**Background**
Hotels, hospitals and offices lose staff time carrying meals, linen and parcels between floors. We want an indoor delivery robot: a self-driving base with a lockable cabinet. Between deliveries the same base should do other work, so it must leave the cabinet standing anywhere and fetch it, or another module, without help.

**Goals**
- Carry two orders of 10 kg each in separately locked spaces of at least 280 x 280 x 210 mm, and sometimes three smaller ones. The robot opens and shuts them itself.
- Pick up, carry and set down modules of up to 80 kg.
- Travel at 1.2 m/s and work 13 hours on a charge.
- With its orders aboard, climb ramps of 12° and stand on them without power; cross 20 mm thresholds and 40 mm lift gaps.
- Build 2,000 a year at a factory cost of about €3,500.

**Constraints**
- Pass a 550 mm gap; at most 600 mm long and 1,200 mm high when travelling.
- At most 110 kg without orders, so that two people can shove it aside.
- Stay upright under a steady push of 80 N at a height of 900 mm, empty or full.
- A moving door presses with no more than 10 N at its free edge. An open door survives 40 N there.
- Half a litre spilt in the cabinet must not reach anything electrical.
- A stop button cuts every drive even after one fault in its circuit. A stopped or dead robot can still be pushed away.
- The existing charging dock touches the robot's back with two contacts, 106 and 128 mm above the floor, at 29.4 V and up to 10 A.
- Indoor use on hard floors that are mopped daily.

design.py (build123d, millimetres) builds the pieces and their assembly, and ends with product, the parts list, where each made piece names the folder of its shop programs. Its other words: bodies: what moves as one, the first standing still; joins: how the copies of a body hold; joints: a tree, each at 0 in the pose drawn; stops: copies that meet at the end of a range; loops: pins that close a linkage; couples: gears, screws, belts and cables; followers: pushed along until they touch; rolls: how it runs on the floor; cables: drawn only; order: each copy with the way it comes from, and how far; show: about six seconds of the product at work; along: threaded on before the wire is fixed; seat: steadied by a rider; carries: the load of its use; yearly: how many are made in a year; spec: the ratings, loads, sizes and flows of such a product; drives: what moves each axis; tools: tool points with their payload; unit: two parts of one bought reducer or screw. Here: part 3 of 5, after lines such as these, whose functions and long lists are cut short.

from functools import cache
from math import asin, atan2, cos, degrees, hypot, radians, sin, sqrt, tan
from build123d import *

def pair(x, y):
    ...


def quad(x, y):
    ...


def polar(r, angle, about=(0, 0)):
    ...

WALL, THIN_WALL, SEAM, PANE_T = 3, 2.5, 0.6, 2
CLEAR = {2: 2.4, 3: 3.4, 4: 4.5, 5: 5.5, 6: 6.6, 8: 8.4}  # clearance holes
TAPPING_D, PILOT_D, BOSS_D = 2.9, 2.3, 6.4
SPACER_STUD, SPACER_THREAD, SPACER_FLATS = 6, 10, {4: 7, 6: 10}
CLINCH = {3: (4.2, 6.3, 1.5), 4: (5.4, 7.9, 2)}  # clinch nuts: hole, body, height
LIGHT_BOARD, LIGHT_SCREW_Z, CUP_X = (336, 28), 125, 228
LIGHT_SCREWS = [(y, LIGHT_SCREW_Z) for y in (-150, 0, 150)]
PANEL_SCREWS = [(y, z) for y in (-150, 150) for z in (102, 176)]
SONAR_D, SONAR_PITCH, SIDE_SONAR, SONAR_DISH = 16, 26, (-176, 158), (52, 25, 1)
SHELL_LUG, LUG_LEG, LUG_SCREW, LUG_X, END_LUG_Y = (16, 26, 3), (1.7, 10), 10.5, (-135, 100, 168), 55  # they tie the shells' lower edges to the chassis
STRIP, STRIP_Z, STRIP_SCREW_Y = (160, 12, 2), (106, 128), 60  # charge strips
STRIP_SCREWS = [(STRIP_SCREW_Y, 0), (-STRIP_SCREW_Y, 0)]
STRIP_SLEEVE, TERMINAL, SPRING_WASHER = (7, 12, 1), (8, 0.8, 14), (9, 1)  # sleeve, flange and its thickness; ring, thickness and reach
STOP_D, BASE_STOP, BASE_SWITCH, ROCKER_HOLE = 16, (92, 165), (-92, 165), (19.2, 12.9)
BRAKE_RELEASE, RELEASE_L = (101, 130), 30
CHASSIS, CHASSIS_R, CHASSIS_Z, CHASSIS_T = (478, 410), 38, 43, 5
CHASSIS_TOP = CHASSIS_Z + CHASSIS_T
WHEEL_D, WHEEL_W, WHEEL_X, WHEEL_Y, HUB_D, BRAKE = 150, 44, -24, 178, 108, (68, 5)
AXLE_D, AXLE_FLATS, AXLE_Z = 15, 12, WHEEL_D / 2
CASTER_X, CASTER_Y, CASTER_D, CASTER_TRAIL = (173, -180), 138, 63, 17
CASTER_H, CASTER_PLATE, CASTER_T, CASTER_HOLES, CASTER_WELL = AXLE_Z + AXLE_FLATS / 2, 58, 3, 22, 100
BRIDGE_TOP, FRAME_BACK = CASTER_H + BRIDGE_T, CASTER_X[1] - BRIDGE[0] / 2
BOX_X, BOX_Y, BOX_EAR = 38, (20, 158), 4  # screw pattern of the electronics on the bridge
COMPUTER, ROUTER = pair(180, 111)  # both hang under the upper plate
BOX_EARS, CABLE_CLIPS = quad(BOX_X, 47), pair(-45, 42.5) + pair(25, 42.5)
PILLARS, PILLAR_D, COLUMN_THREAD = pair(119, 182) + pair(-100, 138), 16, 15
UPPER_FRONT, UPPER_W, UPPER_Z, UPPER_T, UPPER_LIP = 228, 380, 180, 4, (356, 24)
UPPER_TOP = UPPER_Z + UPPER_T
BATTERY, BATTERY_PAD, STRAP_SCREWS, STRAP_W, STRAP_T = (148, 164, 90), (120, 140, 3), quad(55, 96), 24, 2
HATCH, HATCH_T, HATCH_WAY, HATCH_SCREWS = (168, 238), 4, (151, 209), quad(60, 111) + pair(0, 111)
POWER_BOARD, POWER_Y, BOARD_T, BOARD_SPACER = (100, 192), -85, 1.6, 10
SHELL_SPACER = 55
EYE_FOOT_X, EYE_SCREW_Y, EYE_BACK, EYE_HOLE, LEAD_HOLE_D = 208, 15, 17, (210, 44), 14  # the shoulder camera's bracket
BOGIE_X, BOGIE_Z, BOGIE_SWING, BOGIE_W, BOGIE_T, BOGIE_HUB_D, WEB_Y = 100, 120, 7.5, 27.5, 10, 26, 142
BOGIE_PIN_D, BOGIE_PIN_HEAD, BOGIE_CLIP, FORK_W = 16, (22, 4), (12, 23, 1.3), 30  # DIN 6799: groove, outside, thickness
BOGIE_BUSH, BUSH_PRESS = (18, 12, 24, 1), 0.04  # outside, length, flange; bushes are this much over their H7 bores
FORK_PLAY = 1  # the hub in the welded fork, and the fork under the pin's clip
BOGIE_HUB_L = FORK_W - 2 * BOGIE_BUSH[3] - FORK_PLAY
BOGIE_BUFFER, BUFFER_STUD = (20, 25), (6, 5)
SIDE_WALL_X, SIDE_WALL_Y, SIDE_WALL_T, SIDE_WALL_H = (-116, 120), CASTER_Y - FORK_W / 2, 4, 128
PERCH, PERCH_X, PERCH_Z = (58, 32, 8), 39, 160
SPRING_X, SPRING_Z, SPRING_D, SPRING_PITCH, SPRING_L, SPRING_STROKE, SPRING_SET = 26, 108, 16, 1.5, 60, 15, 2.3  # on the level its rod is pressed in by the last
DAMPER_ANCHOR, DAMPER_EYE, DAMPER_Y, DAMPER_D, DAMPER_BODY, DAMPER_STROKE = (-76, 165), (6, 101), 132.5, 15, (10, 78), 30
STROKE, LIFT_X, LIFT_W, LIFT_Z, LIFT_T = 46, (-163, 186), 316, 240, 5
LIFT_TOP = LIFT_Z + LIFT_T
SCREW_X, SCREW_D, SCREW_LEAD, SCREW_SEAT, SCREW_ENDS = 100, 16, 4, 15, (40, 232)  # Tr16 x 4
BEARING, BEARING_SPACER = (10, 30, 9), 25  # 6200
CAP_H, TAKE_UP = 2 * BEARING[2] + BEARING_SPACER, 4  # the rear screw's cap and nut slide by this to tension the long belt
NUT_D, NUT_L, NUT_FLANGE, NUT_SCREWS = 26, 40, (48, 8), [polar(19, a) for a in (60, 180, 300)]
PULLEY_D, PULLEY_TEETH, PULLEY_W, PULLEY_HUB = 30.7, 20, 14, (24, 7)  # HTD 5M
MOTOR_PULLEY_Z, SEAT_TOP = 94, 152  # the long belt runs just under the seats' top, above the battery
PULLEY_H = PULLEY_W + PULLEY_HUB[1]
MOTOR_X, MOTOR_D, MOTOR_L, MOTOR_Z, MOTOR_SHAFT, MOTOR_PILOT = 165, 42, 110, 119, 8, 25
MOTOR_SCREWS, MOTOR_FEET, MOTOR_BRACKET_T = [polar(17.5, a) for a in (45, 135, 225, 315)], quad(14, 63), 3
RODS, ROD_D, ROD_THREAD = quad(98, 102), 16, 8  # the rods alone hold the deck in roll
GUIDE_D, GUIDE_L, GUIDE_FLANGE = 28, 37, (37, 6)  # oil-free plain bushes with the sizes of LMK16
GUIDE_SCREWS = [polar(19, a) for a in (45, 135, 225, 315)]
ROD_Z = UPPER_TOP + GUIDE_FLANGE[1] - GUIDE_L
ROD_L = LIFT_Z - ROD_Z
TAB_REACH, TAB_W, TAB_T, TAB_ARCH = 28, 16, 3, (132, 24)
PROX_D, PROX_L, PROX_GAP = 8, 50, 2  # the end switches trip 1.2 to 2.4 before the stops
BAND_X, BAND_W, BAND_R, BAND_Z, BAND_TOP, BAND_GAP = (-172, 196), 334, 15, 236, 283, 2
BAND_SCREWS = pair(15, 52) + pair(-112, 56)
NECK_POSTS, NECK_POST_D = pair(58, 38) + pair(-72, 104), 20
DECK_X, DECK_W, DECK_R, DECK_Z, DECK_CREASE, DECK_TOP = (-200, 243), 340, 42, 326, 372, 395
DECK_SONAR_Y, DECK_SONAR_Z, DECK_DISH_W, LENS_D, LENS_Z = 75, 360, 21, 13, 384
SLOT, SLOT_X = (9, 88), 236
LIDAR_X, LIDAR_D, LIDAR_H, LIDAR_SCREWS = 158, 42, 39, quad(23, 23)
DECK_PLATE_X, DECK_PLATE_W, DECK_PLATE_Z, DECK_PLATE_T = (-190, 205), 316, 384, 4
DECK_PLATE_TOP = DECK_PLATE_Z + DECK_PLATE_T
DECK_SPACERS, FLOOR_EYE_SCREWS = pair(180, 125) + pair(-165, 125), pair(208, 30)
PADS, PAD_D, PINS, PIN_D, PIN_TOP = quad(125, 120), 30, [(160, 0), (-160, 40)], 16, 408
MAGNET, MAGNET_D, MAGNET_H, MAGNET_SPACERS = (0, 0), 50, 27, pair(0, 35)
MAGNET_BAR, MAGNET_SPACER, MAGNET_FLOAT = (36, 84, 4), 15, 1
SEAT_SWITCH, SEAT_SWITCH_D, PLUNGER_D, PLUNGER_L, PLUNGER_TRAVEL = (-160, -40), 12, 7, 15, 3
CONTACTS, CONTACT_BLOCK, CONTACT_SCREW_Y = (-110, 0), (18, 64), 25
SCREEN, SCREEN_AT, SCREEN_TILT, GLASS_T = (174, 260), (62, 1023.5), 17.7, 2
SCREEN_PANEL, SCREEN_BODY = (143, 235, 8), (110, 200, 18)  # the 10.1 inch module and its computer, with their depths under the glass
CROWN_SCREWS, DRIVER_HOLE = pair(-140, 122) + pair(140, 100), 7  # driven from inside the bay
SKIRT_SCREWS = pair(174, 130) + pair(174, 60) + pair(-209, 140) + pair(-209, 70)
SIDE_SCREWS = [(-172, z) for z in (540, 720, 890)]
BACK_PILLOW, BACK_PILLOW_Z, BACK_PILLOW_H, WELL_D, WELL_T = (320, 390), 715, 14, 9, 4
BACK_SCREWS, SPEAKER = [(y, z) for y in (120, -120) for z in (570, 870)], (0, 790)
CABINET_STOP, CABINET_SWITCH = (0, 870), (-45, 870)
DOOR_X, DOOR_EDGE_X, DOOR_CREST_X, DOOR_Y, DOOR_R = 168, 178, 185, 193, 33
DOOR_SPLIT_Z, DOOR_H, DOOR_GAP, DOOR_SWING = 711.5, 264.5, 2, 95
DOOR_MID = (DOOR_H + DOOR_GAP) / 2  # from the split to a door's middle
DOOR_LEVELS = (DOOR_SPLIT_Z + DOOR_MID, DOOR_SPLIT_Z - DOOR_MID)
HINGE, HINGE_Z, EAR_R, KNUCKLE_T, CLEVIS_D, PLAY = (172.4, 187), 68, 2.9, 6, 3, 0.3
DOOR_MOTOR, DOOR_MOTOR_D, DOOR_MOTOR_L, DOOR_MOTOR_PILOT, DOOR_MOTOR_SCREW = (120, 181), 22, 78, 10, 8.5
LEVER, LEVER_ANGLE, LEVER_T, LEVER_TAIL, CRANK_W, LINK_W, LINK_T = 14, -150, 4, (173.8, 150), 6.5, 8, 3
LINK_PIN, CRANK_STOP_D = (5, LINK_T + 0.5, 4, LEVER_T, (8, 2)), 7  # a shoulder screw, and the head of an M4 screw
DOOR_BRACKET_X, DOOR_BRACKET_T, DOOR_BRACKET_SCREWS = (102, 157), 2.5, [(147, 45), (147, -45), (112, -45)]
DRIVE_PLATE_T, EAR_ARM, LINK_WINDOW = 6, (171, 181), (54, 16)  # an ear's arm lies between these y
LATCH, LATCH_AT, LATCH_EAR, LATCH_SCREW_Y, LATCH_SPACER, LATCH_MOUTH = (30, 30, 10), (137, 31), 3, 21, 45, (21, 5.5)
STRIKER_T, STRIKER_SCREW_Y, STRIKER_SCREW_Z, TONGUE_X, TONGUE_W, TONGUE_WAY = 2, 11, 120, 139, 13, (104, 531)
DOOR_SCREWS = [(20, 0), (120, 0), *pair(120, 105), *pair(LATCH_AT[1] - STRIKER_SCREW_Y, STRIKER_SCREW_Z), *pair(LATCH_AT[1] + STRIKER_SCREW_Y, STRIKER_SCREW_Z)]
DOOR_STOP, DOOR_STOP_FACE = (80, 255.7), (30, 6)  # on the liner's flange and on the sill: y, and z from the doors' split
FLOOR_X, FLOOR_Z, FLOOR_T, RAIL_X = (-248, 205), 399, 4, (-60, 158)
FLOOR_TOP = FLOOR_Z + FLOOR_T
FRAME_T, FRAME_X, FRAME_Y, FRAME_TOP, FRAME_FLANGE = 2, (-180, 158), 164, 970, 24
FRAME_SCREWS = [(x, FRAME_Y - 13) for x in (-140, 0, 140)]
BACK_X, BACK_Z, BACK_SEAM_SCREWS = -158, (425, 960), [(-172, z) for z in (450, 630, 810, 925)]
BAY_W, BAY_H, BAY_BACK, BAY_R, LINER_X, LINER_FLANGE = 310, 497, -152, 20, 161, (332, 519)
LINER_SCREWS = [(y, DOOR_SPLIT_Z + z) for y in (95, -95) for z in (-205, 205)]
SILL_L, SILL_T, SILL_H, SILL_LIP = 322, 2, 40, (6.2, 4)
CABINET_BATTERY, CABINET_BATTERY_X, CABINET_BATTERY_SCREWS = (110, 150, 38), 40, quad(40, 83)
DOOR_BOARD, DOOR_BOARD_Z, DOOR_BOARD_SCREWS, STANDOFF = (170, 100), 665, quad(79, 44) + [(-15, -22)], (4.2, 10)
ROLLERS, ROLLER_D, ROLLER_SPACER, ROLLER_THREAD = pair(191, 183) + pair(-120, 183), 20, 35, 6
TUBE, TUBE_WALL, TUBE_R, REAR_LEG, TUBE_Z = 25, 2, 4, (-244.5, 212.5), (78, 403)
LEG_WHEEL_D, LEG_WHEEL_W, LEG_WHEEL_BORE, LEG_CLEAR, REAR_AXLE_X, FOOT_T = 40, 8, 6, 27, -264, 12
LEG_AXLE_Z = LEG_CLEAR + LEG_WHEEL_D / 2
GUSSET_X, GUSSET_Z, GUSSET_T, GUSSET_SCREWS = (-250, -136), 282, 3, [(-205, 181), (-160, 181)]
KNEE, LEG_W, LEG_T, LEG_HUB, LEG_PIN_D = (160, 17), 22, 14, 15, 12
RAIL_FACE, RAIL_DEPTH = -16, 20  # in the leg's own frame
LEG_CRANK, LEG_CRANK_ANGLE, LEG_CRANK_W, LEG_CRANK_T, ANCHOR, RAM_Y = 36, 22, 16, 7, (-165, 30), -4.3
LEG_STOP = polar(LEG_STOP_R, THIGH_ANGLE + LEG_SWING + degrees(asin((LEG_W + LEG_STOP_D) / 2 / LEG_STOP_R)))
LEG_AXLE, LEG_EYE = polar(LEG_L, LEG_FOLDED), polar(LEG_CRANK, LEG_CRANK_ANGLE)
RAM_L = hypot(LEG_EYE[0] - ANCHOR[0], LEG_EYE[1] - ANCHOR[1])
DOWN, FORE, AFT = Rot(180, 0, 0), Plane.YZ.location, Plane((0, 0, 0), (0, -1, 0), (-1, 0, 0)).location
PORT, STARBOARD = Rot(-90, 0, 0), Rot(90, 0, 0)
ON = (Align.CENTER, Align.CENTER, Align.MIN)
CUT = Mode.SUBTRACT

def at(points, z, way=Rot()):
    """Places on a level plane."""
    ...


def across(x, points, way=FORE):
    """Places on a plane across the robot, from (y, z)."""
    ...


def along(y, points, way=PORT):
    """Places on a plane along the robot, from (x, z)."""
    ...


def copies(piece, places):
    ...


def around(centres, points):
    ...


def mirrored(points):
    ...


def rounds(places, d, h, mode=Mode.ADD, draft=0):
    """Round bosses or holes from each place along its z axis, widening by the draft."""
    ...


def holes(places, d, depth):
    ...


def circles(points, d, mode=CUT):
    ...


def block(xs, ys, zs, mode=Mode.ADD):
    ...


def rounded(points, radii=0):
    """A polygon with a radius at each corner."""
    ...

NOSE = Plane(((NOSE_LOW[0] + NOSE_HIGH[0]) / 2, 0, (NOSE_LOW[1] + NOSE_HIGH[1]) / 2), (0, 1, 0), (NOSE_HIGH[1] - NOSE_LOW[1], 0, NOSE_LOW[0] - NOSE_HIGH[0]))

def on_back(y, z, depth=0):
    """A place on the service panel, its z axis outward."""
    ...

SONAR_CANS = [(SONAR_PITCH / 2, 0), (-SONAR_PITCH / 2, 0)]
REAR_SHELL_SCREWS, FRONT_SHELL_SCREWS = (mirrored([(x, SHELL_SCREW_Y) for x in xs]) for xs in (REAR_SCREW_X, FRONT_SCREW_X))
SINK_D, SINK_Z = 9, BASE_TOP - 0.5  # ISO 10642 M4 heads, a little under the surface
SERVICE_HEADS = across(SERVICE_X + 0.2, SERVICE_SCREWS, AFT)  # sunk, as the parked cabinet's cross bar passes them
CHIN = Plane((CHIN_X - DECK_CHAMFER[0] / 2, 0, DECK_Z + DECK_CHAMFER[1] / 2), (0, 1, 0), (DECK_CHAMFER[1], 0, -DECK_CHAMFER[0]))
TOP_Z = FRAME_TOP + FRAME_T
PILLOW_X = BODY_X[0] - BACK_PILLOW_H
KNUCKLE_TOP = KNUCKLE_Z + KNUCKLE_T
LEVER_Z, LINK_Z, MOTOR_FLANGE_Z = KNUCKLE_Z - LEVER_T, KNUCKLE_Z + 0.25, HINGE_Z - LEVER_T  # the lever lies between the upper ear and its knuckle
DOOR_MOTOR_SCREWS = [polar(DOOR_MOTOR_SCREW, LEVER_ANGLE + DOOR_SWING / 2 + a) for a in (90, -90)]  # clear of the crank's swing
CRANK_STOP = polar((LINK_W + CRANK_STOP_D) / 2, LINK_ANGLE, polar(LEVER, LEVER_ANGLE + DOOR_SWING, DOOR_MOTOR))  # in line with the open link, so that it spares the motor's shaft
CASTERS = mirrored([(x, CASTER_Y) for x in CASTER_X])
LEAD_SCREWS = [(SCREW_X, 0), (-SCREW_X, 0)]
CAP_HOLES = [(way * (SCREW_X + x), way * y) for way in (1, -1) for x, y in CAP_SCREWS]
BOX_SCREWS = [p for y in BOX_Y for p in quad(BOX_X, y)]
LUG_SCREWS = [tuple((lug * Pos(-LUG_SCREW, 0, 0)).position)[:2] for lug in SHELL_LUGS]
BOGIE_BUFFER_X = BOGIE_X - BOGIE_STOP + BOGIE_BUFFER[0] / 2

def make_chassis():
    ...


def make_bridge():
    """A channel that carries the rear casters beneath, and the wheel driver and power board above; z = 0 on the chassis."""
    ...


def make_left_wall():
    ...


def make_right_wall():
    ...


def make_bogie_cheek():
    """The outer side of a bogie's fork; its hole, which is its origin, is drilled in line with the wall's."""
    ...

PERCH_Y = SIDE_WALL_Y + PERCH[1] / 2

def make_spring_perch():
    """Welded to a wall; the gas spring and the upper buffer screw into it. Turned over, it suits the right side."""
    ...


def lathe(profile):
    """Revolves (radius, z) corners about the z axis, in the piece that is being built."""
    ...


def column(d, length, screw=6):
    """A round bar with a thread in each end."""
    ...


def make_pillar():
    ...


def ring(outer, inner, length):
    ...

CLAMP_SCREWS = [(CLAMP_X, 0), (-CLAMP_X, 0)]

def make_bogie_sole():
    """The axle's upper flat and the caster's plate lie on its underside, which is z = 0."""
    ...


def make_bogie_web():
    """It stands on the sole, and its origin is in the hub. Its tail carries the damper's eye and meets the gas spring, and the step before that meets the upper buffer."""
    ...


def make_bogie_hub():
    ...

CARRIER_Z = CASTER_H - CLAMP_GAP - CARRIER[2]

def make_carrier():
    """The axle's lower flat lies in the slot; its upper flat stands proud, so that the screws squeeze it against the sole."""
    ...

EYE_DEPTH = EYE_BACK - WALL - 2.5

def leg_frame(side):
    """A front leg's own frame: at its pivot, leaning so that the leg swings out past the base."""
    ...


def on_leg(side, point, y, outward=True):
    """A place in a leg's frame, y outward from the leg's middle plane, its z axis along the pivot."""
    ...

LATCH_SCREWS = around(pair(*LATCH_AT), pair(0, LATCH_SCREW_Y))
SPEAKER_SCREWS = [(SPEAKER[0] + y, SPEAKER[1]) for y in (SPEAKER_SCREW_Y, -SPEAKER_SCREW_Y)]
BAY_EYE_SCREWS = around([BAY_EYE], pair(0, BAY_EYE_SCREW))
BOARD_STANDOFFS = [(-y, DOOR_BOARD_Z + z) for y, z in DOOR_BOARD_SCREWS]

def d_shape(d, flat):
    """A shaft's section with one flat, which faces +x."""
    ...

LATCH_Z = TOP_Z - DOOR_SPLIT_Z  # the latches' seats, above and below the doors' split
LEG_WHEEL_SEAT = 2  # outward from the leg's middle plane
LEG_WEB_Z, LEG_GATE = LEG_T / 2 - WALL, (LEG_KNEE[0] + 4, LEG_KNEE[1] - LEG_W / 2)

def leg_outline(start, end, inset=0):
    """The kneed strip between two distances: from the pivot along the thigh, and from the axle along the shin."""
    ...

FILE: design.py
def front_leg(side, machined=True):
    """A die-cast channel, lying flat about its pivot, with z outward on the right leg."""
    outer, reach, room = LEG_T / 2, LEG_W / 2, LEG_WHEEL_D / 2 + 1.5
    with BuildPart() as pocket:
        loft([Pos(0, 0, LEG_WEB_Z) * leg_outline(reach + 1, room + 4.6, WALL + 0.6), Pos(0, 0, -outer - 1) * leg_outline(reach + 0.4, room + 4, WALL)], ruled=True)
        fillet(pocket.faces().sort_by(Axis.Z)[-1].edges(), 1.2)
    with BuildPart() as leg:
        loft([Pos(0, 0, outer) * leg_outline(-4, -reach), Pos(0, 0, -outer) * leg_outline(-3.6, 0.4 - reach, 0.4)], ruled=True)
        add(pocket.part, mode=CUT)
        rounds(at([LEG_AXLE], LEG_WEB_Z, DOWN), 2 * room, LEG_T, CUT, draft=3)
        rounds(at([(0, 0)], -LEG_HUB), LEG_W - 1, LEG_HUB + outer, draft=2)
        with BuildSketch(Plane.XY.offset(outer)):
            with Locations(polar(LEG_CRANK / 2, LEG_CRANK_ANGLE)):
                SlotCenterToCenter(LEG_CRANK, LEG_CRANK_W, rotation=LEG_CRANK_ANGLE)
        extrude(amount=-LEG_CRANK_T, taper=2)
        rounds(at([LEG_AXLE], LEG_WHEEL_SEAT), 11, LEG_WEB_Z - LEG_WHEEL_SEAT + 1, draft=3)
        block((LEG_GATE[0] - 8, LEG_GATE[0] + 8), (LEG_GATE[1], LEG_GATE[1] + 2), (outer - 2, outer))  # the gate's stump
        if machined:
            holes(at([(0, 0)], -LEG_HUB), LEG_PIN_D + 2, LEG_HUB + outer)
            holes(at([LEG_EYE], 0), 6, outer)
            holes(at([LEG_AXLE], 0), 5, outer)
        else:
            rounds(at([(0, 0)], -LEG_HUB), LEG_PIN_D + 1.6, LEG_HUB + outer, CUT, draft=-1.5)
        if side > 0:
            mirror(about=Plane.XY, mode=Mode.REPLACE)
    return leg.part


def make_left_leg(machined=True):
    return front_leg(1, machined)


def make_right_leg(machined=True):
    return front_leg(-1, machined)


# ======== Circuit boards
def board(length, width, screws, d):
    with BuildPart() as bare:
        with BuildSketch():
            RectangleRounded(length, width, 2)
            circles(screws, d)
        extrude(amount=BOARD_T)
    return bare.part


DRIVER, POWER = (CASTER_X[1], sum(BOX_Y) / 2), (CASTER_X[1], POWER_Y)
DRIVER_EARS = quad(BOX_X, BOX_Y[1] - DRIVER[1])
POWER_BOARD_SCREWS = [(x, y - POWER_Y) for x, y in BOX_SCREWS if y < 0]
LIGHT_BOARD_Z = LIGHT_SCREW_Z + 7
LIGHT_BOARD_SCREWS = [(y, z - LIGHT_BOARD_Z) for y, z in LIGHT_SCREWS]


def make_power_board():
    return board(*POWER_BOARD, POWER_BOARD_SCREWS, 4.3)


def make_door_board():
    return board(*DOOR_BOARD, DOOR_BOARD_SCREWS, 3.2)


def make_light_board():
    return board(*LIGHT_BOARD, LIGHT_BOARD_SCREWS, 3.2)


# ======== Bought parts, modelled simply to their sizes
HEADS = {"ISO4762": {3: (5.5, 3), 4: (7, 4), 5: (8.5, 5), 6: (10, 6), 8: (13, 8)}, "ISO7380": {3: (5.7, 1.65), 4: (7.6, 2.2), 5: (9.5, 2.75), 6: (10.5, 3.3)},
         "DIN7984": {4: (CRANK_STOP_D, 2.8)}, "ISO10642": {4: (8.96, 2.48)}, "ISO7045": {2: (4, 1.6), 3: (5.6, 2.4)}, "TAPPING": {TAPPING_D: (5.5, 2.4)}}


def hexagon(flats, z, height, mode=Mode.ADD):
    extrude(Pos(0, 0, z) * rounded([polar(flats / sqrt(3), 60 * k) for k in range(6)]), height, mode=mode)


@cache
def make_screw(standard, d, length):
    """Its origin is under the head, or on top of a countersunk one, and its shank points to -z."""
    r, (across_head, h) = d / 2, HEADS[standard][d]
    big = across_head / 2
    cap = [(r, 0), (big, 0), (big, 0.9 * h), (0.9 * big, h), (0, h)]
    head = {"ISO4762": cap, "DIN7984": cap, "ISO10642": [(r, -h), (big, 0), (0, 0)]}.get(standard, [(r, 0), (big, 0), (big, 0.2 * h), (0.85 * big, 0.6 * h), (0.5 * big, h), (0, h)])
    point = (0.1 * d, 0.8 * d) if standard == "TAPPING" else (0.38 * d, 0.12 * d)
    with BuildPart() as screw:
        lathe([(0, -length), (point[0], -length), (r, point[1] - length), *head])
        hexagon(0.62 * d, head[-1][1] - 0.55 * h, h, CUT)
    return screw.part


def make_shoulder_screw(d, length, thread, thread_length, head):
    """Its origin is at the step from shoulder to thread."""
    with BuildPart() as screw:
        rounds([DOWN], thread, thread_length)
        rounds([Pos()], d, length)
        rounds(at([(0, 0)], length), *head)
        hexagon(0.55 * d, length + head[1], -max(2, head[1] / 2), CUT)
    return screw.part


def make_set_screw():
    with BuildPart() as screw:
        rounds([DOWN], 4, 5)
        hexagon(2, 0, -2, CUT)
    return screw.part


def make_nut(d, flats, height, collar=0):
    with BuildPart() as nut:
        hexagon(flats, 0, height)
        lathe([(0, height), (0.46 * flats, height), (0.4 * flats, height + collar), (0, height + collar)]) if collar else None
        holes([Pos()], d, height + collar)
    return nut.part


def make_spacer(d, length):
    """Hexagon spacer, male and female."""
    with BuildPart() as spacer:
        hexagon(SPACER_FLATS[d], 0, length)
        rounds([DOWN], d, SPACER_STUD)
        holes([Pos(0, 0, length) * DOWN], d, min(SPACER_THREAD, length - 2))
    return spacer.part


def make_clinch_nut(d):
    """It stands on z = 0, and its shank is pressed into the sheet beneath."""
    hole, body, height = CLINCH[d]
    with BuildPart() as nut:
        lathe([(d / 2, -0.9), (hole / 2, -0.9), (hole / 2, 0), (body / 2, 0), (body / 2, height), (d / 2, height)])
    return nut.part


LEVER_GRIP = KNUCKLE_T + LEVER_T + 0.4
HINGE_GRIP, DRIVE_GRIP = (KNUCKLE_T + PLAY + t + 0.4 for t in (DOOR_BRACKET_T, LEVER_T + DRIVE_PLATE_T))


def make_clevis_pin(grip):
    """Its origin is under the head; the groove takes a DIN 6799 clip of 2.3."""
    r, g = CLEVIS_D / 2, -grip
    with BuildPart() as pin:
        lathe([(0, 1), (2.5, 1), (2.5, 0), (r, 0), (r, g), (1.15, g), (1.15, g - 0.65), (r, g - 0.65), (r, g - 1.2), (r - 0.3, g - 1.5), (0, g - 1.5)])
    return pin.part


def make_clip(groove=2.3, outside=6, t=0.6):
    with BuildPart() as clip:
        add(ring(outside, groove, t))
        block((0, outside / 2), (-0.42 * groove, 0.42 * groove), (0, t), CUT)
    return clip.part


BOGIE_GRIP = BOGIE_T + FORK_W + SIDE_WALL_T + FORK_PLAY


def make_bogie_pin():
    """Its origin is under the head; the groove takes its clip."""
    r, (head, h), (groove, _, t), g = BOGIE_PIN_D / 2 - 0.02, BOGIE_PIN_HEAD, BOGIE_CLIP, -BOGIE_GRIP
    with BuildPart() as pin:
        lathe([(0, h), (head / 2, h), (head / 2, 0), (r, 0), (r, g), (groove / 2, g), (groove / 2, g - t - 0.05), (r, g - t - 0.05), (r, g - 3), (r - 1, g - 4), (0, g - 4)])
    return pin.part


def make_stack(*steps):
    """Round steps (diameter, from z, to z)."""
    with BuildPart() as stack:
        for d, z0, z1 in steps:
            rounds(at([(0, 0)], z0), d, z1 - z0)
    return stack.part


AXLE_END = CASTER_Y - BOGIE_W / 2 - WHEEL_Y


def make_hub_stator():
    """The hub motor's fixed axle, z outward from the tyre's middle."""
    shoulder = AXLE_END + BOGIE_W
    with BuildPart() as axle:
        add(make_stack((AXLE_D, AXLE_END, shoulder), (22, shoulder, WHEEL_W / 2 - 6)))
        for way in (1, -1):
            block((-10, 10), (way * AXLE_FLATS / 2, way * 10), (AXLE_END, shoulder), CUT)
    return axle.part


def make_hub_rotor():
    r, w = HUB_D / 2, WHEEL_W / 2
    with BuildPart() as hub:
        lathe([(11.05, -w), (22, -w), (r - 4, 3 - w), (r, 3 - w), (r, w - 3), (r - 4, w - 3), (22, w), (0, w), (0, w - 5.9), (11.05, w - 5.9)])
        with Locations(*at([polar(r - 7, 60 * k) for k in range(6)], w - 3.5)):
            Cylinder(2.7, 2, align=ON)
        rounds(at([(0, 0)], w - 3), BRAKE[0], BRAKE[1] + 3)  # the brake's cover
    return hub.part


def make_tyre():
    r, w = WHEEL_D / 2, WHEEL_W / 2
    with BuildPart() as tyre:
        revolve(Plane.XZ * rounded([(HUB_D / 2, -w), (r, -w), (r, w), (HUB_D / 2, w)], [0, 8, 8, 0]), Axis.Z)
        for z in (-8, 5.5):
            add(Pos(0, 0, z) * ring(WHEEL_D + 2, WHEEL_D - 4, 2.5), mode=CUT)
        holes(at([polar(r - 13, 12 * k) for k in range(30)], -w), 6.5, WHEEL_W)
        with Locations((0, 0, w - 4), (0, 0, 4 - w)):
            with PolarLocations(r, 30, 6):
                Box(7, 2.5, 12, mode=CUT)
    return tyre.part


RACE_Z = CASTER_H - CASTER_T - 5


def make_caster_plate():
    """The caster's plate and fork have their origin on the floor, under the swivel."""
    with BuildPart() as plate:
        with BuildSketch(Plane.XY.offset(CASTER_H)):
            RectangleRounded(CASTER_PLATE, CASTER_PLATE, 5)
            circles(quad(CASTER_HOLES, CASTER_HOLES), CLEAR[5])
        extrude(amount=-CASTER_T)
        add(make_stack((38, RACE_Z, CASTER_H - 1), (12, RACE_Z - 5.2, RACE_Z), (18, RACE_Z - 7, RACE_Z - 5.2)))
    return plate.part


def make_caster_fork():
    top, axle = RACE_Z - 0.1, (-CASTER_TRAIL, CASTER_D / 2)
    cheek = rounded([(14, top - 2), (-14, top - 2), (axle[0] - 10, axle[1] - 7), (axle[0] + 7, axle[1] - 7)], [0, 0, 6, 6])
    with BuildPart() as fork:
        add(Pos(0, 0, top - 5) * ring(40, 12.1, 5))
        for y in (10.3, -12.8):
            extrude(Plane.XZ.offset(y) * cheek, 2.5)
        rounds(along(-14.5, [axle]), 8, 29)
    return fork.part


def make_wheel(d, width, bore, recess=0):
    """About z, from z = 0; the recess takes a screw's head."""
    with BuildPart() as wheel:
        add(ring(d, bore + 0.1, width))
        fillet(wheel.edges().filter_by(GeomType.CIRCLE).sort_by(SortBy.RADIUS)[-2:], width / 4)
        holes(at([(0, 0)], width, DOWN), 14, recess) if recess else None
    return wheel.part


def make_caster_wheel():
    """Both faces are dished between the hub and the tread."""
    width, hub, rim = 20, 9, CASTER_D / 2 - 9
    with BuildPart() as wheel:
        add(make_wheel(CASTER_D, width, 8))
        for face, inward in ((0, 1), (width, -1)):
            revolve(Plane.XZ * rounded([(hub, face), (rim, face), (rim - 2, face + 4 * inward), (hub + 2, face + 4 * inward)]), Axis.Z, mode=CUT)
    return wheel.part


def make_lead_screw():
    """With a machined end: M10 x 1, the bearings' seat, and the pulleys' seat with a flat."""
    shoulder = CHASSIS_TOP + CAP_H
    with BuildPart() as screw:
        add(make_stack((BEARING[0], SCREW_ENDS[0], shoulder), (SCREW_SEAT, shoulder, SEAT_TOP), (SCREW_D, SEAT_TOP, SCREW_ENDS[1])))
        block((SCREW_SEAT / 2 - 0.5, SCREW_SEAT), (-5, 5), (MOTOR_PULLEY_Z, SEAT_TOP), CUT)
    return screw.part


def make_lead_nut():
    with BuildPart() as nut:
        add(make_stack((NUT_FLANGE[0], -NUT_FLANGE[1], 0), (NUT_D, -NUT_L, 0)))
        holes([DOWN], SCREW_D + 0.1, NUT_L)
        holes(at(NUT_SCREWS, 0, DOWN), 5, NUT_FLANGE[1])
    return nut.part


SET_SCREW_Z = PULLEY_W + PULLEY_HUB[1] / 2


def make_pulley(bore, flange=5):
    with BuildPart() as pulley:
        rounds(at([(0, 0)], 1), PULLEY_D, PULLEY_W - 2)
        holes(at([polar(PULLEY_D / 2 - 0.5, 360 * k / PULLEY_TEETH) for k in range(PULLEY_TEETH)], 1), 3.1, PULLEY_W - 2)
        rounds(at([(0, 0)], 0) + at([(0, 0)], PULLEY_W - 1), PULLEY_D + flange, 1)
        rounds(at([(0, 0)], PULLEY_W), *PULLEY_HUB)
        holes([Pos()], bore, PULLEY_H)
        holes(across(0, [(0, SET_SCREW_Z)]), 4, PULLEY_HUB[0])
    return pulley.part


def make_belt(centres):
    """The belt's back; the teeth that lie in the pulleys' grooves are left out."""
    with BuildPart() as belt:
        with BuildSketch():
            SlotCenterToCenter(centres, PULLEY_D + 3.4)
            SlotCenterToCenter(centres, PULLEY_D, mode=CUT)
        extrude(amount=4.5, both=True)
    return belt.part


def make_gearmotor(d, length, pilot, shaft, screws, thread):
    """Its face is z = 0, and its body lies behind it."""
    with BuildPart() as motor:
        add(make_stack((d, -0.42 * length, 0), (d - 2, -0.88 * length, 0), (d - 1, -length, -0.88 * length)))
        chamfer(motor.faces().sort_by(Axis.Z)[-1].edges(), 1)
        rounds([Pos()], pilot, 1.5)
        holes(at([(0, 0)], 1.5, DOWN), shaft + 0.06, 16)
        holes(at(screws, 0, DOWN), thread, 2.2 * thread)
    return motor.part


def make_motor_shaft(d, flat, length, flat_from):
    with BuildPart() as shaft:
        rounds(at([(0, 0)], -14.4), d, 14.4 + flat_from)
        extrude(Pos(0, 0, flat_from) * d_shape(d, flat), length - flat_from)
    return shaft.part


def make_guide_rod():
    return column(ROD_D - 0.05, ROD_L, ROD_THREAD)


def make_guide_bush():
    side, t = GUIDE_FLANGE
    with BuildPart() as bush:
        with BuildSketch():
            RectangleRounded(side, side, 4)
            circles(GUIDE_SCREWS, CLEAR[4])
        extrude(amount=t)
        rounds(at([(0, 0)], t, DOWN), GUIDE_D, GUIDE_L)
        holes(at([(0, 0)], t, DOWN), ROD_D, GUIDE_L)
    return bush.part


def make_case(length, width, height, ears=(), flange=BOX_EAR, fins=0, sockets=()):
    """A unit's case, standing on a flange that takes its screws; its keyed sockets stand out from it."""
    with BuildPart() as case:
        Box(length, width, height, align=ON)
        fillet(case.edges().filter_by(Axis.Z), 3)
        if fins:
            with Locations((0, 0, height)):
                with GridLocations(1, (width - 12) / fins, 1, fins):
                    Box(length, (width - 12) / fins / 2, 10, mode=CUT)
        if ears:
            with BuildSketch():
                RectangleRounded(max(length, 2 * max(x for x, _ in ears) + 11), max(width, 2 * max(y for _, y in ears) + 11), 3)
                circles(ears, CLEAR[4])
            extrude(amount=flange)
        for socket in sockets:
            with Locations(socket):
                Box(11, 11, 11)
    return case.part


def make_slab(length, width, height):
    with BuildPart() as slab:
        Box(length, width, height, align=ON)
    return slab.part


def make_latch():
    """Its flared mouth faces +x. The sprung bolt inside it, which the striker pushes aside and its coil or release cable draws, is left out."""
    front, (width, height) = LATCH[0] / 2, LATCH_MOUTH
    with BuildPart() as latch:
        add(make_case(*LATCH, pair(0, LATCH_SCREW_Y), LATCH_EAR))
        extrude(Plane.XZ * rounded([(-1, 0), (front, 0), (front, height + 2.5), (front - 4, height), (-1, height)]), width / 2, both=True, mode=CUT)
    return latch.part


def make_sonar():
    """Two cans on a small board; z = 0 at their faces."""
    with BuildPart() as sonar:
        rounds(at(SONAR_CANS, 0, DOWN), SONAR_D, 12)
        holes(at(SONAR_CANS, 0, DOWN), SONAR_D - 3, 0.8)
        block((-22.5, 22.5), (-9, 9), (-17, -12))
    return sonar.part


def make_lidar():
    """It hangs from its flange, which is z = 0."""
    with BuildPart() as lidar:
        with BuildSketch():
            RectangleRounded(56, 56, 5)
            circles(LIDAR_SCREWS, 3)
        extrude(amount=-5)
        rounds([DOWN], LIDAR_D, LIDAR_H)
        fillet(lidar.faces().sort_by(Axis.Z)[0].edges(), 2)
    return lidar.part


def make_shoulder_camera():
    with BuildPart() as camera:
        block((-28, 28), (-9, 9), (-EYE_DEPTH, 0))
        holes(at([(12, 0), (-12, 0), (0, 0)], 0, DOWN), 7, 0.6)
        holes(at([(22, 0), (-22, 0)], -EYE_DEPTH), 3, 6)
    return camera.part


FLOOR_EYE_X = FLOOR_EYE_SCREWS[0][0]


def make_floor_camera():
    """It stands on the deck's floor, and its sloping face looks down through the slot."""
    back, floor = CHIN.offset(-WALL - 2.5), DECK_Z + WALL
    with BuildPart() as camera:
        block((FLOOR_EYE_X - 7, SLOT_X), (-42, 42), (floor, floor + 18))
        split(bisect_by=back, keep=Keep.BOTTOM)
        holes(at(FLOOR_EYE_SCREWS, floor), 3, 6)
    return camera.part


def make_colour_camera():
    with BuildPart() as camera:
        rounds([DOWN], LENS_D, 9)
        holes([DOWN], 6, 0.6)
        block((-15, 15), (-6.5, 6.5), (-22, -9))
    return camera.part


def make_magnet():
    with BuildPart() as magnet:
        rounds([Pos()], MAGNET_D, MAGNET_H)
        holes([Pos()], 5, 11)
    return magnet.part


def make_seat_switch():
    """z = 0 under the deck plate."""
    with BuildPart() as switch:
        add(DOWN * make_case(32, 16, 26))
        rounds([Pos()], SEAT_SWITCH_D, 9)
        holes([Pos(0, 0, 9) * DOWN], PLUNGER_D + 0.1, 11)
    return switch.part


def make_seat_plunger():
    """The switch's plunger, as the cabinet's floor presses it in; z = 0 at its tip."""
    with BuildPart() as plunger:
        rounds([DOWN], PLUNGER_D, PLUNGER_L)
        chamfer(plunger.edges().sort_by(Axis.Z)[-1], 1)
    return plunger.part


def make_cable_clip():
    """It hangs from its adhesive face, z = 0."""
    with BuildPart() as clip:
        block((-10, 10), (-18.5, 18.5), (-9.5, 0))
        block((-10, 10), (-17, 17), (-8.2, -1.8), CUT)
    return clip.part


def make_deck_contacts():
    height = FLOOR_Z - DECK_PLATE_TOP
    with BuildPart() as contacts:
        add(make_case(*CONTACT_BLOCK, height - 3))
        rounds(at([(x, y) for x in (4, -4) for y in (-12, -4, 4, 12)], 0), 3, height)
        holes(at(pair(0, CONTACT_SCREW_Y), 0), 4, 7)
    return contacts.part


def make_cabinet_contacts():
    with BuildPart() as contacts:
        add(make_case(CONTACT_BLOCK[0], 36, 10, pair(0, CONTACT_SCREW_Y)))
        add(Pos(0, 0, -FLOOR_T) * make_case(CONTACT_BLOCK[0], 36, FLOOR_T))
    return contacts.part


def make_screen():
    with BuildPart() as screen:
        with BuildSketch():
            RectangleRounded(*SCREEN, 2)
        extrude(amount=-GLASS_T)
        for length, width, depth in (SCREEN_PANEL, SCREEN_BODY):
            with BuildSketch():
                RectangleRounded(length, width, 3)
            extrude(amount=-depth)
    return screen.part


def make_stop_button():
    with BuildPart() as button:
        add(make_stack((STOP_D, -28, 0), (20, 0, 4), (12, 4, 9), (29, 9, 17)))
        fillet(button.faces().sort_by(Axis.Z)[-1].edges(), 4)
    return button.part


def make_rocker():
    with BuildPart() as switch:
        block((-9.5, 9.5), (-6.35, 6.35), (-11, 0))
        block((-3.9, 3.9), (-2.4, 2.4), (-17.1, -11))
        block((-10.5, 10.5), (-7.5, 7.5), (0, 2))
        extrude(Plane.XZ * rounded([(-8, 2), (8, 2), (8, 5), (-8, 2.5)]), 5, both=True)
    return switch.part


RAM_BODY, RAM_D = (8, 100, 130), 22


def make_ram_case():
    """The leg actuator lies along x from its anchor, with z along its pins."""
    tail, neck, nose = RAM_BODY
    with BuildPart() as case:
        rounds(across(tail, [(0, 0)]), RAM_D, neck - tail)
        rounds(across(neck, [(0, 0)]), 16, nose - neck)
        rounds(at([(0, 0)], -11.5), 14, 23)
        block((0, tail + 1), (-5, 5), (-6, 6))
        holes(at([(0, 0)], -12), 8.1, 24)
        holes(across(nose, [(0, 0)], AFT), 8.1, 82)
    return case.part


def make_ram_rod():
    with BuildPart() as rod:
        rounds(across(RAM_BODY[2] - 20, [(0, 0)]), 8, RAM_L - RAM_BODY[2] + 15)
        rounds(at([(RAM_L, 0)], -4.1), 14, 8.2)
        holes(at([(RAM_L, 0)], -5), 8.1, 10)
    return rod.part


def make_gas_spring():
    """Its threaded body stands on z = 0, and its rod comes out beneath."""
    with BuildPart() as body:
        rounds([Pos()], SPRING_D, SPRING_L)
        chamfer(body.edges().filter_by(GeomType.CIRCLE), 1)
        holes([Pos()], 6.1, SPRING_L - 12)
        hexagon(10, SPRING_L, -6, CUT)
    return body.part


def make_spring_rod():
    """z = 0 at its tip."""
    with BuildPart() as rod:
        rounds([Pos()], 6, SPRING_STROKE + 20)
        fillet(rod.edges().sort_by(Axis.Z)[0], 2.5)
    return rod.part


DAMPER_L = hypot(DAMPER_EYE[0] - DAMPER_ANCHOR[0], DAMPER_EYE[1] - DAMPER_ANCHOR[1])
DAMPER_W = 2 * (DAMPER_Y - SIDE_WALL_Y)


def make_damper():
    """It lies along x from its anchor, with z along its pins."""
    tail, nose = DAMPER_BODY
    with BuildPart() as case:
        rounds(across(tail, [(0, 0)]), DAMPER_D, nose - tail)
        rounds(at([(0, 0)], 0.25 - DAMPER_W / 2), 18, DAMPER_W - 0.5)
        block((0, tail + 1), (-5, 5), (-5, 5))
        holes(at([(0, 0)], -DAMPER_W / 2), 10.1, DAMPER_W)
        holes(across(nose, [(0, 0)], AFT), 6.1, nose - tail - 5)
    return case.part


def make_damper_rod():
    with BuildPart() as rod:
        rounds(across(DAMPER_BODY[1] - 30, [(0, 0)]), 6, DAMPER_L - DAMPER_BODY[1] + 25)
        rounds(at([(DAMPER_L, 0)], -4.1), 14, 8.2)
        holes(at([(DAMPER_L, 0)], -5), 8.1, 10)
    return rod.part

def make_brake_release():
    """The knob, as it is pushed home; z = 0 on the panel's face."""
    with BuildPart() as release:
        add(make_stack((STOP_D, -RELEASE_L, 0), (20, 0, 3), (8, 3, 11)))
        with BuildSketch(Plane.XY.offset(11)):
            SlotOverall(32, 12, rotation=90)
        extrude(amount=6)
    return release.part


def make_strip_sleeve():
    """It reaches through the service panel from z = 0, and its flange lies behind the panel."""
    d, flange, t = STRIP_SLEEVE
    with BuildPart() as sleeve:
        add(make_stack((d, 0, WALL), (flange, WALL, WALL + t)))
        holes([Pos()], 4.3, WALL + t)
    return sleeve.part


def make_terminal():
    """Its barrel points along x."""
    d, t, reach = TERMINAL
    with BuildPart() as terminal:
        add(ring(d, 4.3, t))
        block((3, reach), (-2, 2), (0, t))
        rounds(across(reach - 6, [(0, 2.1)]), 4, 6)
    return terminal.part


def make_bush(bore, outer, length, flange_d, flange_t):
    """Its flange lies under z = 0."""
    with BuildPart() as bush:
        add(make_stack((outer + BUSH_PRESS, 0, length - flange_t), (flange_d, -flange_t, 0)))
        holes(at([(0, 0)], -flange_t), bore + 0.05, length)
    return bush.part


def make_grommet(hole, t):
    bore, lip = hole / 2 - 1.5, hole / 2 + 1.5
    with BuildPart() as grommet:
        lathe([(bore, -1.5), (lip - 0.8, -1.5), (lip, 0), (hole / 2, 0), (hole / 2, t), (lip, t), (lip - 0.8, t + 1.5), (bore, t + 1.5)])
    return grommet.part


def make_bumper():
    with BuildPart() as bumper:
        with BuildSketch():
            SlotOverall(26, 12, rotation=90)
        extrude(amount=3)
    return bumper.part


# ======== Where the copies sit
SIDES = {"left": 1, "right": -1}
CORNERS = ("front left", "front right", "rear left", "rear right")
DOORS = {"upper left": (1, DOOR_LEVELS[0]), "lower left": (1, DOOR_LEVELS[1]), "upper right": (-1, DOOR_LEVELS[0]), "lower right": (-1, DOOR_LEVELS[1])}
DRIVES = [Pos(0, 0, level) * (Rot() if side > 0 else DOWN) for side, level in DOORS.values()]  # the right door drives are the left ones turned over
HUBS = [Pos(WHEEL_X, side * WHEEL_Y, AXLE_Z) * (PORT if side > 0 else STARBOARD) for side in SIDES.values()]
PIVOTS = [Pos(BOGIE_X, side * CASTER_Y, BOGIE_Z) * (PORT if side > 0 else STARBOARD) for side in SIDES.values()]  # z outward
BOGIE_PINS = [pivot * Pos(0, 0, FORK_W / 2 + BOGIE_T + FORK_PLAY / 2) for pivot in PIVOTS]  # in the middle of their play, like the hubs
BOGIE_CLIPS = [Pos(BOGIE_X, side * (SIDE_WALL_Y + FORK_W + BOGIE_T + FORK_PLAY / 2 - BOGIE_GRIP - 0.02), BOGIE_Z) * Plane((0, 0, 0), (0, 0, -1), (0, -side, 0)).location for side in SIDES.values()]
BOGIE_BUFFERS = at(pair(BOGIE_BUFFER_X, CASTER_Y), CHASSIS_TOP) + at(pair(BOGIE_BUFFER_X, WEB_Y), PERCH_Z, DOWN)
GAS_SPRINGS, SPRING_FOOT = pair(SPRING_X, WEB_Y), SPRING_Z + SPRING_STROKE - SPRING_SET
DAMPER_ANGLE = degrees(atan2(DAMPER_EYE[1] - DAMPER_ANCHOR[1], DAMPER_EYE[0] - DAMPER_ANCHOR[0]))
DAMPERS = [Pos(DAMPER_ANCHOR[0], side * DAMPER_Y, DAMPER_ANCHOR[1]) * STARBOARD * Rot(0, 0, DAMPER_ANGLE) for side in SIDES.values()]
BEARINGS = at(LEAD_SCREWS, CHASSIS_TOP) + at(LEAD_SCREWS, CHASSIS_TOP + CAP_H - BEARING[2])
SCREW_PULLEYS, PLAIN_PULLEY = at(LEAD_SCREWS[:1], SEAT_TOP, DOWN) + at(LEAD_SCREWS[:1], MOTOR_PULLEY_Z), Pos(*LEAD_SCREWS[1], SEAT_TOP) * DOWN
MOTOR, MOTOR_PULLEY = Pos(MOTOR_X, 0, MOTOR_Z) * DOWN, Pos(MOTOR_X, 0, MOTOR_PULLEY_Z)
SOCKET_Y = 39  # the computer's and the router's sockets face the robot's middle
COMPUTER_SOCKETS = {name: (16 * (k % 4) - 24, SOCKET_Y, 20 + 16 * (k // 4))
                    for k, name in enumerate(("lidar", "floor camera", "front camera", "router", "rear camera", "supply", "CAN", "shoulder camera"))}
ROUTER_SOCKETS, DRIVER_SOCKETS = [(-24, -SOCKET_Y, 20), (24, -SOCKET_Y, 20)], [(-10, -39, 29), (-30, -39, 29), (10, -39, 29), (46, -31, 18), (46, -49, 18)]
POWER_Z = BRIDGE_TOP + BOARD_SPACER
STRIPS = [on_back(0, z) for z in STRIP_Z]
STRIP_POSTS, SLEEVE_L = [strip * Pos(x, y) * DOWN for strip in STRIPS for x, y in STRIP_SCREWS], WALL + STRIP_SLEEVE[2]  # z inward
TERMINALS = [post * Pos(0, 0, SLEEVE_L) * Rot(0, 0, 180) for post in STRIP_POSTS[::2]]
STRIP_WASHERS = [post * Pos(0, 0, SLEEVE_L + TERMINAL[1] * (k % 2 == 0)) for k, post in enumerate(STRIP_POSTS)]
STOP_BUTTONS = [on_back(*BASE_STOP)] + across(PILLOW_X, [CABINET_STOP], AFT)
MAGNET_Z, MAGNET_SEAT_Z = FLOOR_Z - MAGNET_H, DECK_PLATE_Z - MAGNET_SPACER
MAGNET_BAR_Z = MAGNET_SEAT_Z - MAGNET_BAR[2]
RAM_ANGLE = degrees(atan2(LEG_EYE[1] - ANCHOR[1], LEG_EYE[0] - ANCHOR[0]))
RAMS = [leg_frame(side) * Pos(ANCHOR[0], side * RAM_Y, ANCHOR[1]) * STARBOARD * Rot(0, 0, RAM_ANGLE) for side in SIDES.values()]
REAR_WHEELS = [Pos(REAR_AXLE_X, side * REAR_LEG[1] + way * FOOT_T / 2, LEG_AXLE_Z) * (PORT if way > 0 else STARBOARD) for side in SIDES.values() for way in (1, -1)]
LEG_WHEELS = [on_leg(side, LEG_AXLE, LEG_WHEEL_SEAT, False) for side in SIDES.values()] + REAR_WHEELS
DRIVE_PIN, HINGE_PIN, LEVER_PIN = (Pos(*pin, up * KNUCKLE_TOP) * (Rot() if up > 0 else DOWN) * Rot(0, 0, 180) for pin, up in ((HINGE, 1), (HINGE, -1), (LEVER_TAIL, 1)))
# Each door is locked at its edge away from the split
LOCK_WAYS = [(side, 1 if level > DOOR_SPLIT_Z else -1) for side, level in DOORS.values()]
LOCKS = [Pos(0, side * LATCH_AT[1], DOOR_SPLIT_Z) * (Rot() if up > 0 else DOWN) for side, up in LOCK_WAYS]
DOOR_STOPS, SILL_STOPS = (across(x, [(side * DOOR_STOP[0], DOOR_SPLIT_Z + up * DOOR_STOP[1]) for side in SIDES.values()]) for x, up in ((LINER_X, 1), (LINER_X + SILL_T, -1)))
PLAIN_DOOR_SCREWS = [frame * place for frame, (side, up) in zip(DRIVES, LOCK_WAYS) for place in across(DOOR_X, [(y, z) for y, z in DOOR_SCREWS if z != side * up * STRIKER_SCREW_Z], AFT)]
BOARD_X = BACK_X - STANDOFF[1]
ROLLER_Z = FLOOR_Z - ROLLER_SPACER


def both(places):
    """Places on the left, and their mirror images on the right."""
    return [Pos(p.position.X, side * p.position.Y, p.position.Z) * way for side, way in ((1, Location((0, 0, 0), places[0].orientation)), (-1, DOWN * Location((0, 0, 0), places[0].orientation))) for p in places]


def each(frames, places):
    return [frame * place for frame in frames for place in places]


SCREWS = {  # standard, diameter, length, places
    "Caster screw": ("ISO7380", 5, 8, at(around(CASTERS, quad(CASTER_HOLES, CASTER_HOLES)), CASTER_H - CASTER_T, DOWN)),
    "Column foot screw": ("ISO7380", 6, 16, at(PILLARS, CHASSIS_Z, DOWN)),
    "Column head screw": ("ISO7380", 6, 16, at(PILLARS, UPPER_TOP)),
    "Axle screw": ("ISO4762", 6, 30, at(around(pair(WHEEL_X, CASTER_Y), CLAMP_SCREWS), CARRIER_Z, DOWN)),
    "Cap screw": ("ISO7380", 4, 12, at(CAP_HOLES, CHASSIS_Z, DOWN)),
    "Lift motor screw": ("ISO7380", 4, 10, each([MOTOR], at(MOTOR_SCREWS, MOTOR_BRACKET_T))),
    "Motor foot screw": ("ISO4762", 5, 8, at(around([(MOTOR_X, 0)], MOTOR_FEET), CHASSIS_TOP + MOTOR_BRACKET_T)),
    "Strap screw": ("ISO7380", 4, 6, at(STRAP_SCREWS, CHASSIS_Z + STRAP_T)),
    "Hatch screw": ("ISO7380", 4, 8, at(HATCH_SCREWS, CHASSIS_Z - HATCH_T, DOWN)),
    "Case screw": ("ISO7380", 4, 8, at(around([COMPUTER, ROUTER], BOX_EARS), UPPER_Z - BOX_EAR, DOWN)),
    "Driver screw": ("ISO7380", 4, 8, at(around([DRIVER], DRIVER_EARS), BRIDGE_TOP + BOX_EAR)),
    "Power board screw": ("ISO7380", 4, 8, at(around([POWER], POWER_BOARD_SCREWS), POWER_Z + BOARD_T)),
    "Guide screw": ("ISO7380", 4, 10, at(around(RODS, GUIDE_SCREWS), UPPER_TOP + GUIDE_FLANGE[1])),
    "Camera foot screw": ("ISO7380", 4, 6, at(pair(EYE_FOOT_X, EYE_SCREW_Y), UPPER_TOP + FRAME_T)),
    "Camera screw": ("ISO7380", 3, 6, each([NOSE.location], at([(22, 0), (-22, 0)], -EYE_BACK - FRAME_T, DOWN))),
    "Shell screw": ("ISO10642", 4, 12, at(REAR_SHELL_SCREWS + FRONT_SHELL_SCREWS, SINK_Z)),
    "Lug screw": ("ISO7380", 4, 8, at(LUG_SCREWS, CHASSIS_Z - SHELL_LUG[2], DOWN)),
    "Panel screw": ("TAPPING", TAPPING_D, 13, across(CUP_X - BOARD_T, LIGHT_SCREWS, AFT) + across(CUP_X, PANEL_SCREWS, AFT)),
    "Strip screw": ("ISO7380", 4, 14, each(STRIPS, at(STRIP_SCREWS, STRIP[2]))),
    "Service screw": ("ISO10642", 4, 12, SERVICE_HEADS),
    "Rod head screw": ("ISO4762", ROD_THREAD, 16, at(RODS, LIFT_TOP)),
    "Rod foot screw": ("ISO4762", ROD_THREAD, 16, at(RODS, ROD_Z - TAB_T, DOWN)),
    "Nut screw": ("ISO4762", 5, 12, at(around(LEAD_SCREWS, NUT_SCREWS), LIFT_TOP)),
    "Neck foot screw": ("ISO7380", 6, 16, at(NECK_POSTS, LIFT_Z, DOWN)),
    "Neck head screw": ("ISO7380", 6, 16, at(NECK_POSTS, DECK_PLATE_TOP)),
    "Band screw": ("ISO7380", 4, 12, at(BAND_SCREWS, BAND_TOP + THIN_WALL)),
    "Deck screw": ("ISO7380", 4, 10, at(DECK_SPACERS, DECK_Z, DOWN)),
    "Lidar screw": ("ISO7380", 3, 8, at(around([(LIDAR_X, 0)], LIDAR_SCREWS), DECK_Z + WALL)),
    "Floor camera screw": ("ISO7380", 3, 8, at(FLOOR_EYE_SCREWS, DECK_Z, DOWN)),
    "Pin screw": ("ISO7380", 6, 12, at(PINS, DECK_PLATE_Z, DOWN)),
    "Coupling screw": ("ISO7380", 4, 10, at(around([CONTACTS], pair(0, CONTACT_SCREW_Y)), DECK_PLATE_Z, DOWN)),
    "Magnet bar screw": ("ISO7380", 4, 10, at(around([MAGNET], MAGNET_SPACERS), MAGNET_BAR_Z, DOWN)),
    "Gusset screw": ("ISO7380", 6, 16, at(mirrored(GUSSET_SCREWS), FLOOR_Z - GUSSET_T, DOWN)),
    "Floor screw": ("ISO7380", 4, 8, at(around([(CABINET_BATTERY_X, 0)], CABINET_BATTERY_SCREWS) + around([CONTACTS], pair(0, CONTACT_SCREW_Y)), FLOOR_TOP + BOX_EAR)),
    "Frame foot screw": ("ISO7380", 4, 6, at(mirrored(FRAME_SCREWS), FLOOR_TOP + FRAME_T)),
    "Frame head screw": ("ISO7380", 4, 6, at(mirrored(FRAME_SCREWS), TOP_Z)),
    "Back seam screw": ("ISO7380", 4, 6, both(along(FRAME_Y + FRAME_T, BACK_SEAM_SCREWS))),
    "Roller screw": ("ISO7380", ROLLER_THREAD, 20, at(ROLLERS, ROLLER_Z - 12, DOWN)),
    "Leg stop": ("ISO4762", 8, 25, [on_leg(side, LEG_STOP, RAIL_FACE - FLOOR_T, False) for side in SIDES.values()]),
    "Skirt screw": ("TAPPING", TAPPING_D, 13, at(SKIRT_SCREWS, FLOOR_Z, DOWN)),
    "Liner screw": ("ISO7380", 4, 10, across(BAY_BACK, LINER_SCREWS)),
    "Bay camera screw": ("ISO7380", 4, 8, at(BAY_EYE_SCREWS, TOP_Z + BOX_EAR)),
    "Latch screw": ("ISO7380", 4, 8, at(LATCH_SCREWS, TOP_Z + LATCH_EAR) + at(LATCH_SCREWS, DOOR_SPLIT_Z - LATCH_Z)),
    "Speaker screw": ("ISO7380", 4, 8, across(BACK_X - FRAME_T - BOX_EAR, SPEAKER_SCREWS, AFT)),
    "Door board screw": ("ISO7380", 3, 8, across(BOARD_X - BOARD_T, BOARD_STANDOFFS, AFT)),
    "Door motor screw": ("ISO7045", 2, 10, each(DRIVES, at(around([DOOR_MOTOR], DOOR_MOTOR_SCREWS), MOTOR_FLANGE_Z))),
    "Crank stop": ("DIN7984", 4, 6, each(DRIVES, at([CRANK_STOP], MOTOR_FLANGE_Z))),
    "Door bracket screw": ("ISO7380", 3, 6, each(DRIVES, along(FRAME_Y + FRAME_T + DOOR_BRACKET_T, DOOR_BRACKET_SCREWS))),
    "Door screw": ("TAPPING", TAPPING_D, 9.5, PLAIN_DOOR_SCREWS),
    "Striker screw": ("TAPPING", TAPPING_D, 13, each(LOCKS, across(DOOR_X - STRIKER_T, [(y, DOOR_MID + STRIKER_SCREW_Z) for y in (STRIKER_SCREW_Y, -STRIKER_SCREW_Y)], AFT))),
    "Side screw": ("TAPPING", TAPPING_D, 13, both(along(FRAME_Y - FRAME_T, SIDE_SCREWS, STARBOARD))),
    "Crown screw": ("TAPPING", TAPPING_D, 13, at(CROWN_SCREWS, FRAME_TOP, DOWN)),
    "Back screw": ("ISO7380", 4, 8, across(BACK_X - FRAME_T - WELL_T, BACK_SCREWS, AFT)),
}
SPACERS = {  # thread, length, places
    "Board spacer": (4, BOARD_SPACER, at(around([POWER], POWER_BOARD_SCREWS), BRIDGE_TOP)),
    "Shell spacer": (4, SHELL_SPACER, at(REAR_SHELL_SCREWS + FRONT_SHELL_SCREWS, UPPER_TOP)),
    "Band spacer": (4, BAND_TOP - WALL - LIFT_TOP, at(BAND_SCREWS, LIFT_TOP)),
    "Deck spacer": (4, DECK_PLATE_Z - DECK_Z - WALL, at(DECK_SPACERS, DECK_PLATE_Z, DOWN)),
    "Magnet spacer": (4, MAGNET_SPACER, at(around([MAGNET], MAGNET_SPACERS), DECK_PLATE_Z, DOWN)),
    "Roller spacer": (ROLLER_THREAD, ROLLER_SPACER, at(ROLLERS, FLOOR_Z, DOWN)),
    "Latch spacer": (4, LATCH_SPACER, at(LATCH_SCREWS, FLOOR_TOP)),
}
CLINCH_NUTS = {  # thread, places; each sits on the far side of its sheet from its screw
    "Flange nut": (4, at(mirrored(FRAME_SCREWS), FRAME_TOP - FRAME_T, DOWN)),
    "Bracket nut": (3, each(DRIVES, along(FRAME_Y, DOOR_BRACKET_SCREWS, STARBOARD))),
    "Seam nut": (4, both(along(FRAME_Y - FRAME_T, BACK_SEAM_SCREWS, STARBOARD))),
    "Liner nut": (4, across(BACK_X - FRAME_T, LINER_SCREWS, AFT)),
    "Back nut": (4, across(BACK_X, BACK_SCREWS + SPEAKER_SCREWS)),
    "Top nut": (4, at(LATCH_SCREWS + BAY_EYE_SCREWS, FRAME_TOP, DOWN)),
}
# Shoulder screws: shoulder diameter and length, thread and its length, head
PIVOT_PIN = (LEG_PIN_D, LEG_T / 2 - RAIL_FACE + 0.2, 8, 16, (18, 2))
ANCHOR_PIN = (8, 23.5, 6, 13, (13, 1.5))
EYE_PIN = (8, 9, 6, 7, (13, 2))
DAMPER_PIN = (10, DAMPER_W, 8, 9.5, (16, 2))
MAGNET_PIN = (6, MAGNET_Z - MAGNET_BAR_Z + MAGNET_FLOAT, 5, 9.5, (10, 4.5))
WHEEL_PIN = (LEG_WHEEL_BORE, LEG_WHEEL_W - 2, 5, 5, (11, 2))


def screws(name):
    return copies(make_screw(*SCREWS[name][:3]), SCREWS[name][3])


def spacers(name):
    return copies(make_spacer(*SPACERS[name][:2]), SPACERS[name][2])


def clinch_nuts(name):
    return copies(make_clinch_nut(CLINCH_NUTS[name][0]), CLINCH_NUTS[name][1])


def on_legs(point, y, outward=True):
    return [on_leg(side, point, y, outward) for side in SIDES.values()]


if __name__ == "__main__":
    prox = make_stack((PROX_D, -PROX_L, 0))
    assembly = Compound(children=[
        Pos(0, 0, CHASSIS_Z) * make_chassis(),  # Chassis-1
        Pos(CASTER_X[1], 0, CHASSIS_TOP) * make_bridge(),  # Bridge-1
        Pos(0, 0, CHASSIS_TOP) * make_left_wall(),  # Left wall-1
        Pos(0, 0, CHASSIS_TOP) * make_right_wall(),  # Right wall-1
        *copies(make_bogie_cheek(), [Pos(BOGIE_X, y + BOGIE_T / 2, BOGIE_Z) * STARBOARD for _, y in pair(0, CASTER_Y + (FORK_W + BOGIE_T) / 2)]),  # Bogie cheek
        *copies(make_spring_perch(), at([(PERCH_X, PERCH_Y)], PERCH_Z) + at([(PERCH_X, -PERCH_Y)], PERCH_Z + PERCH[2], DOWN)),  # Spring perch
        *copies(make_bogie_sole(), at(pair(0, CASTER_Y), CASTER_H)),  # Bogie sole
        *copies(make_bogie_web(), [Pos(BOGIE_X, y + BOGIE_T / 2, BOGIE_Z) * STARBOARD for _, y in pair(0, WEB_Y)]),  # Bogie web
        *copies(make_bogie_hub(), each(PIVOTS, [Pos(0, 0, -BOGIE_HUB_L / 2)])),  # Bogie hub
        *copies(make_bush(BOGIE_PIN_D, *BOGIE_BUSH), each(PIVOTS, [Pos(0, 0, -BOGIE_HUB_L / 2), Pos(0, 0, BOGIE_HUB_L / 2) * DOWN])),  # Bogie bush
        *copies(make_bogie_pin(), BOGIE_PINS),  # Bogie pin
        *copies(make_clip(*BOGIE_CLIP), BOGIE_CLIPS),  # Bogie clip
        *copies(make_stack((BOGIE_BUFFER[0], 0, BOGIE_BUFFER[1]), (BUFFER_STUD[0], -BUFFER_STUD[1], 0)), BOGIE_BUFFERS),  # Bogie buffer
        *copies(make_gas_spring(), at(GAS_SPRINGS, SPRING_FOOT)),  # Gas spring
        *copies(make_spring_rod(), at(GAS_SPRINGS, SPRING_Z)),  # Gas spring rod
        *copies(make_nut(SPRING_D, 24, 8), at(GAS_SPRINGS, PERCH_Z + PERCH[2])),  # Gas spring nut
        *copies(make_damper(), DAMPERS),  # Damper
        *copies(make_damper_rod(), DAMPERS),  # Damper rod
        *copies(make_shoulder_screw(*DAMPER_PIN), both(along(SIDE_WALL_Y, [DAMPER_ANCHOR]))),  # Damper pin
        *copies(make_nut(8, 13, 4), both(along(SIDE_WALL_Y - SIDE_WALL_T, [DAMPER_ANCHOR], STARBOARD))),  # Damper nut
        *copies(make_shoulder_screw(*EYE_PIN), both(along(WEB_Y - BOGIE_T / 2, [DAMPER_EYE], STARBOARD))),  # Damper eye pin
        *copies(make_caster_plate(), at(CASTERS, 0)),  # Caster plate
        *copies(make_caster_fork(), at(CASTERS, 0)),  # Caster fork
        *copies(make_caster_wheel(), each(at(CASTERS, 0), along(-10, [(-CASTER_TRAIL, CASTER_D / 2)]))),  # Caster wheel
        *copies(make_hub_stator(), HUBS),  # Hub stator
        *copies(make_hub_rotor(), HUBS),  # Hub rotor
        *copies(make_tyre(), HUBS),  # Tyre
        *copies(make_carrier(), at(pair(WHEEL_X, CASTER_Y), CARRIER_Z)),  # Carrier
        *copies(make_pillar(), at(PILLARS, CHASSIS_TOP)),  # Pillar
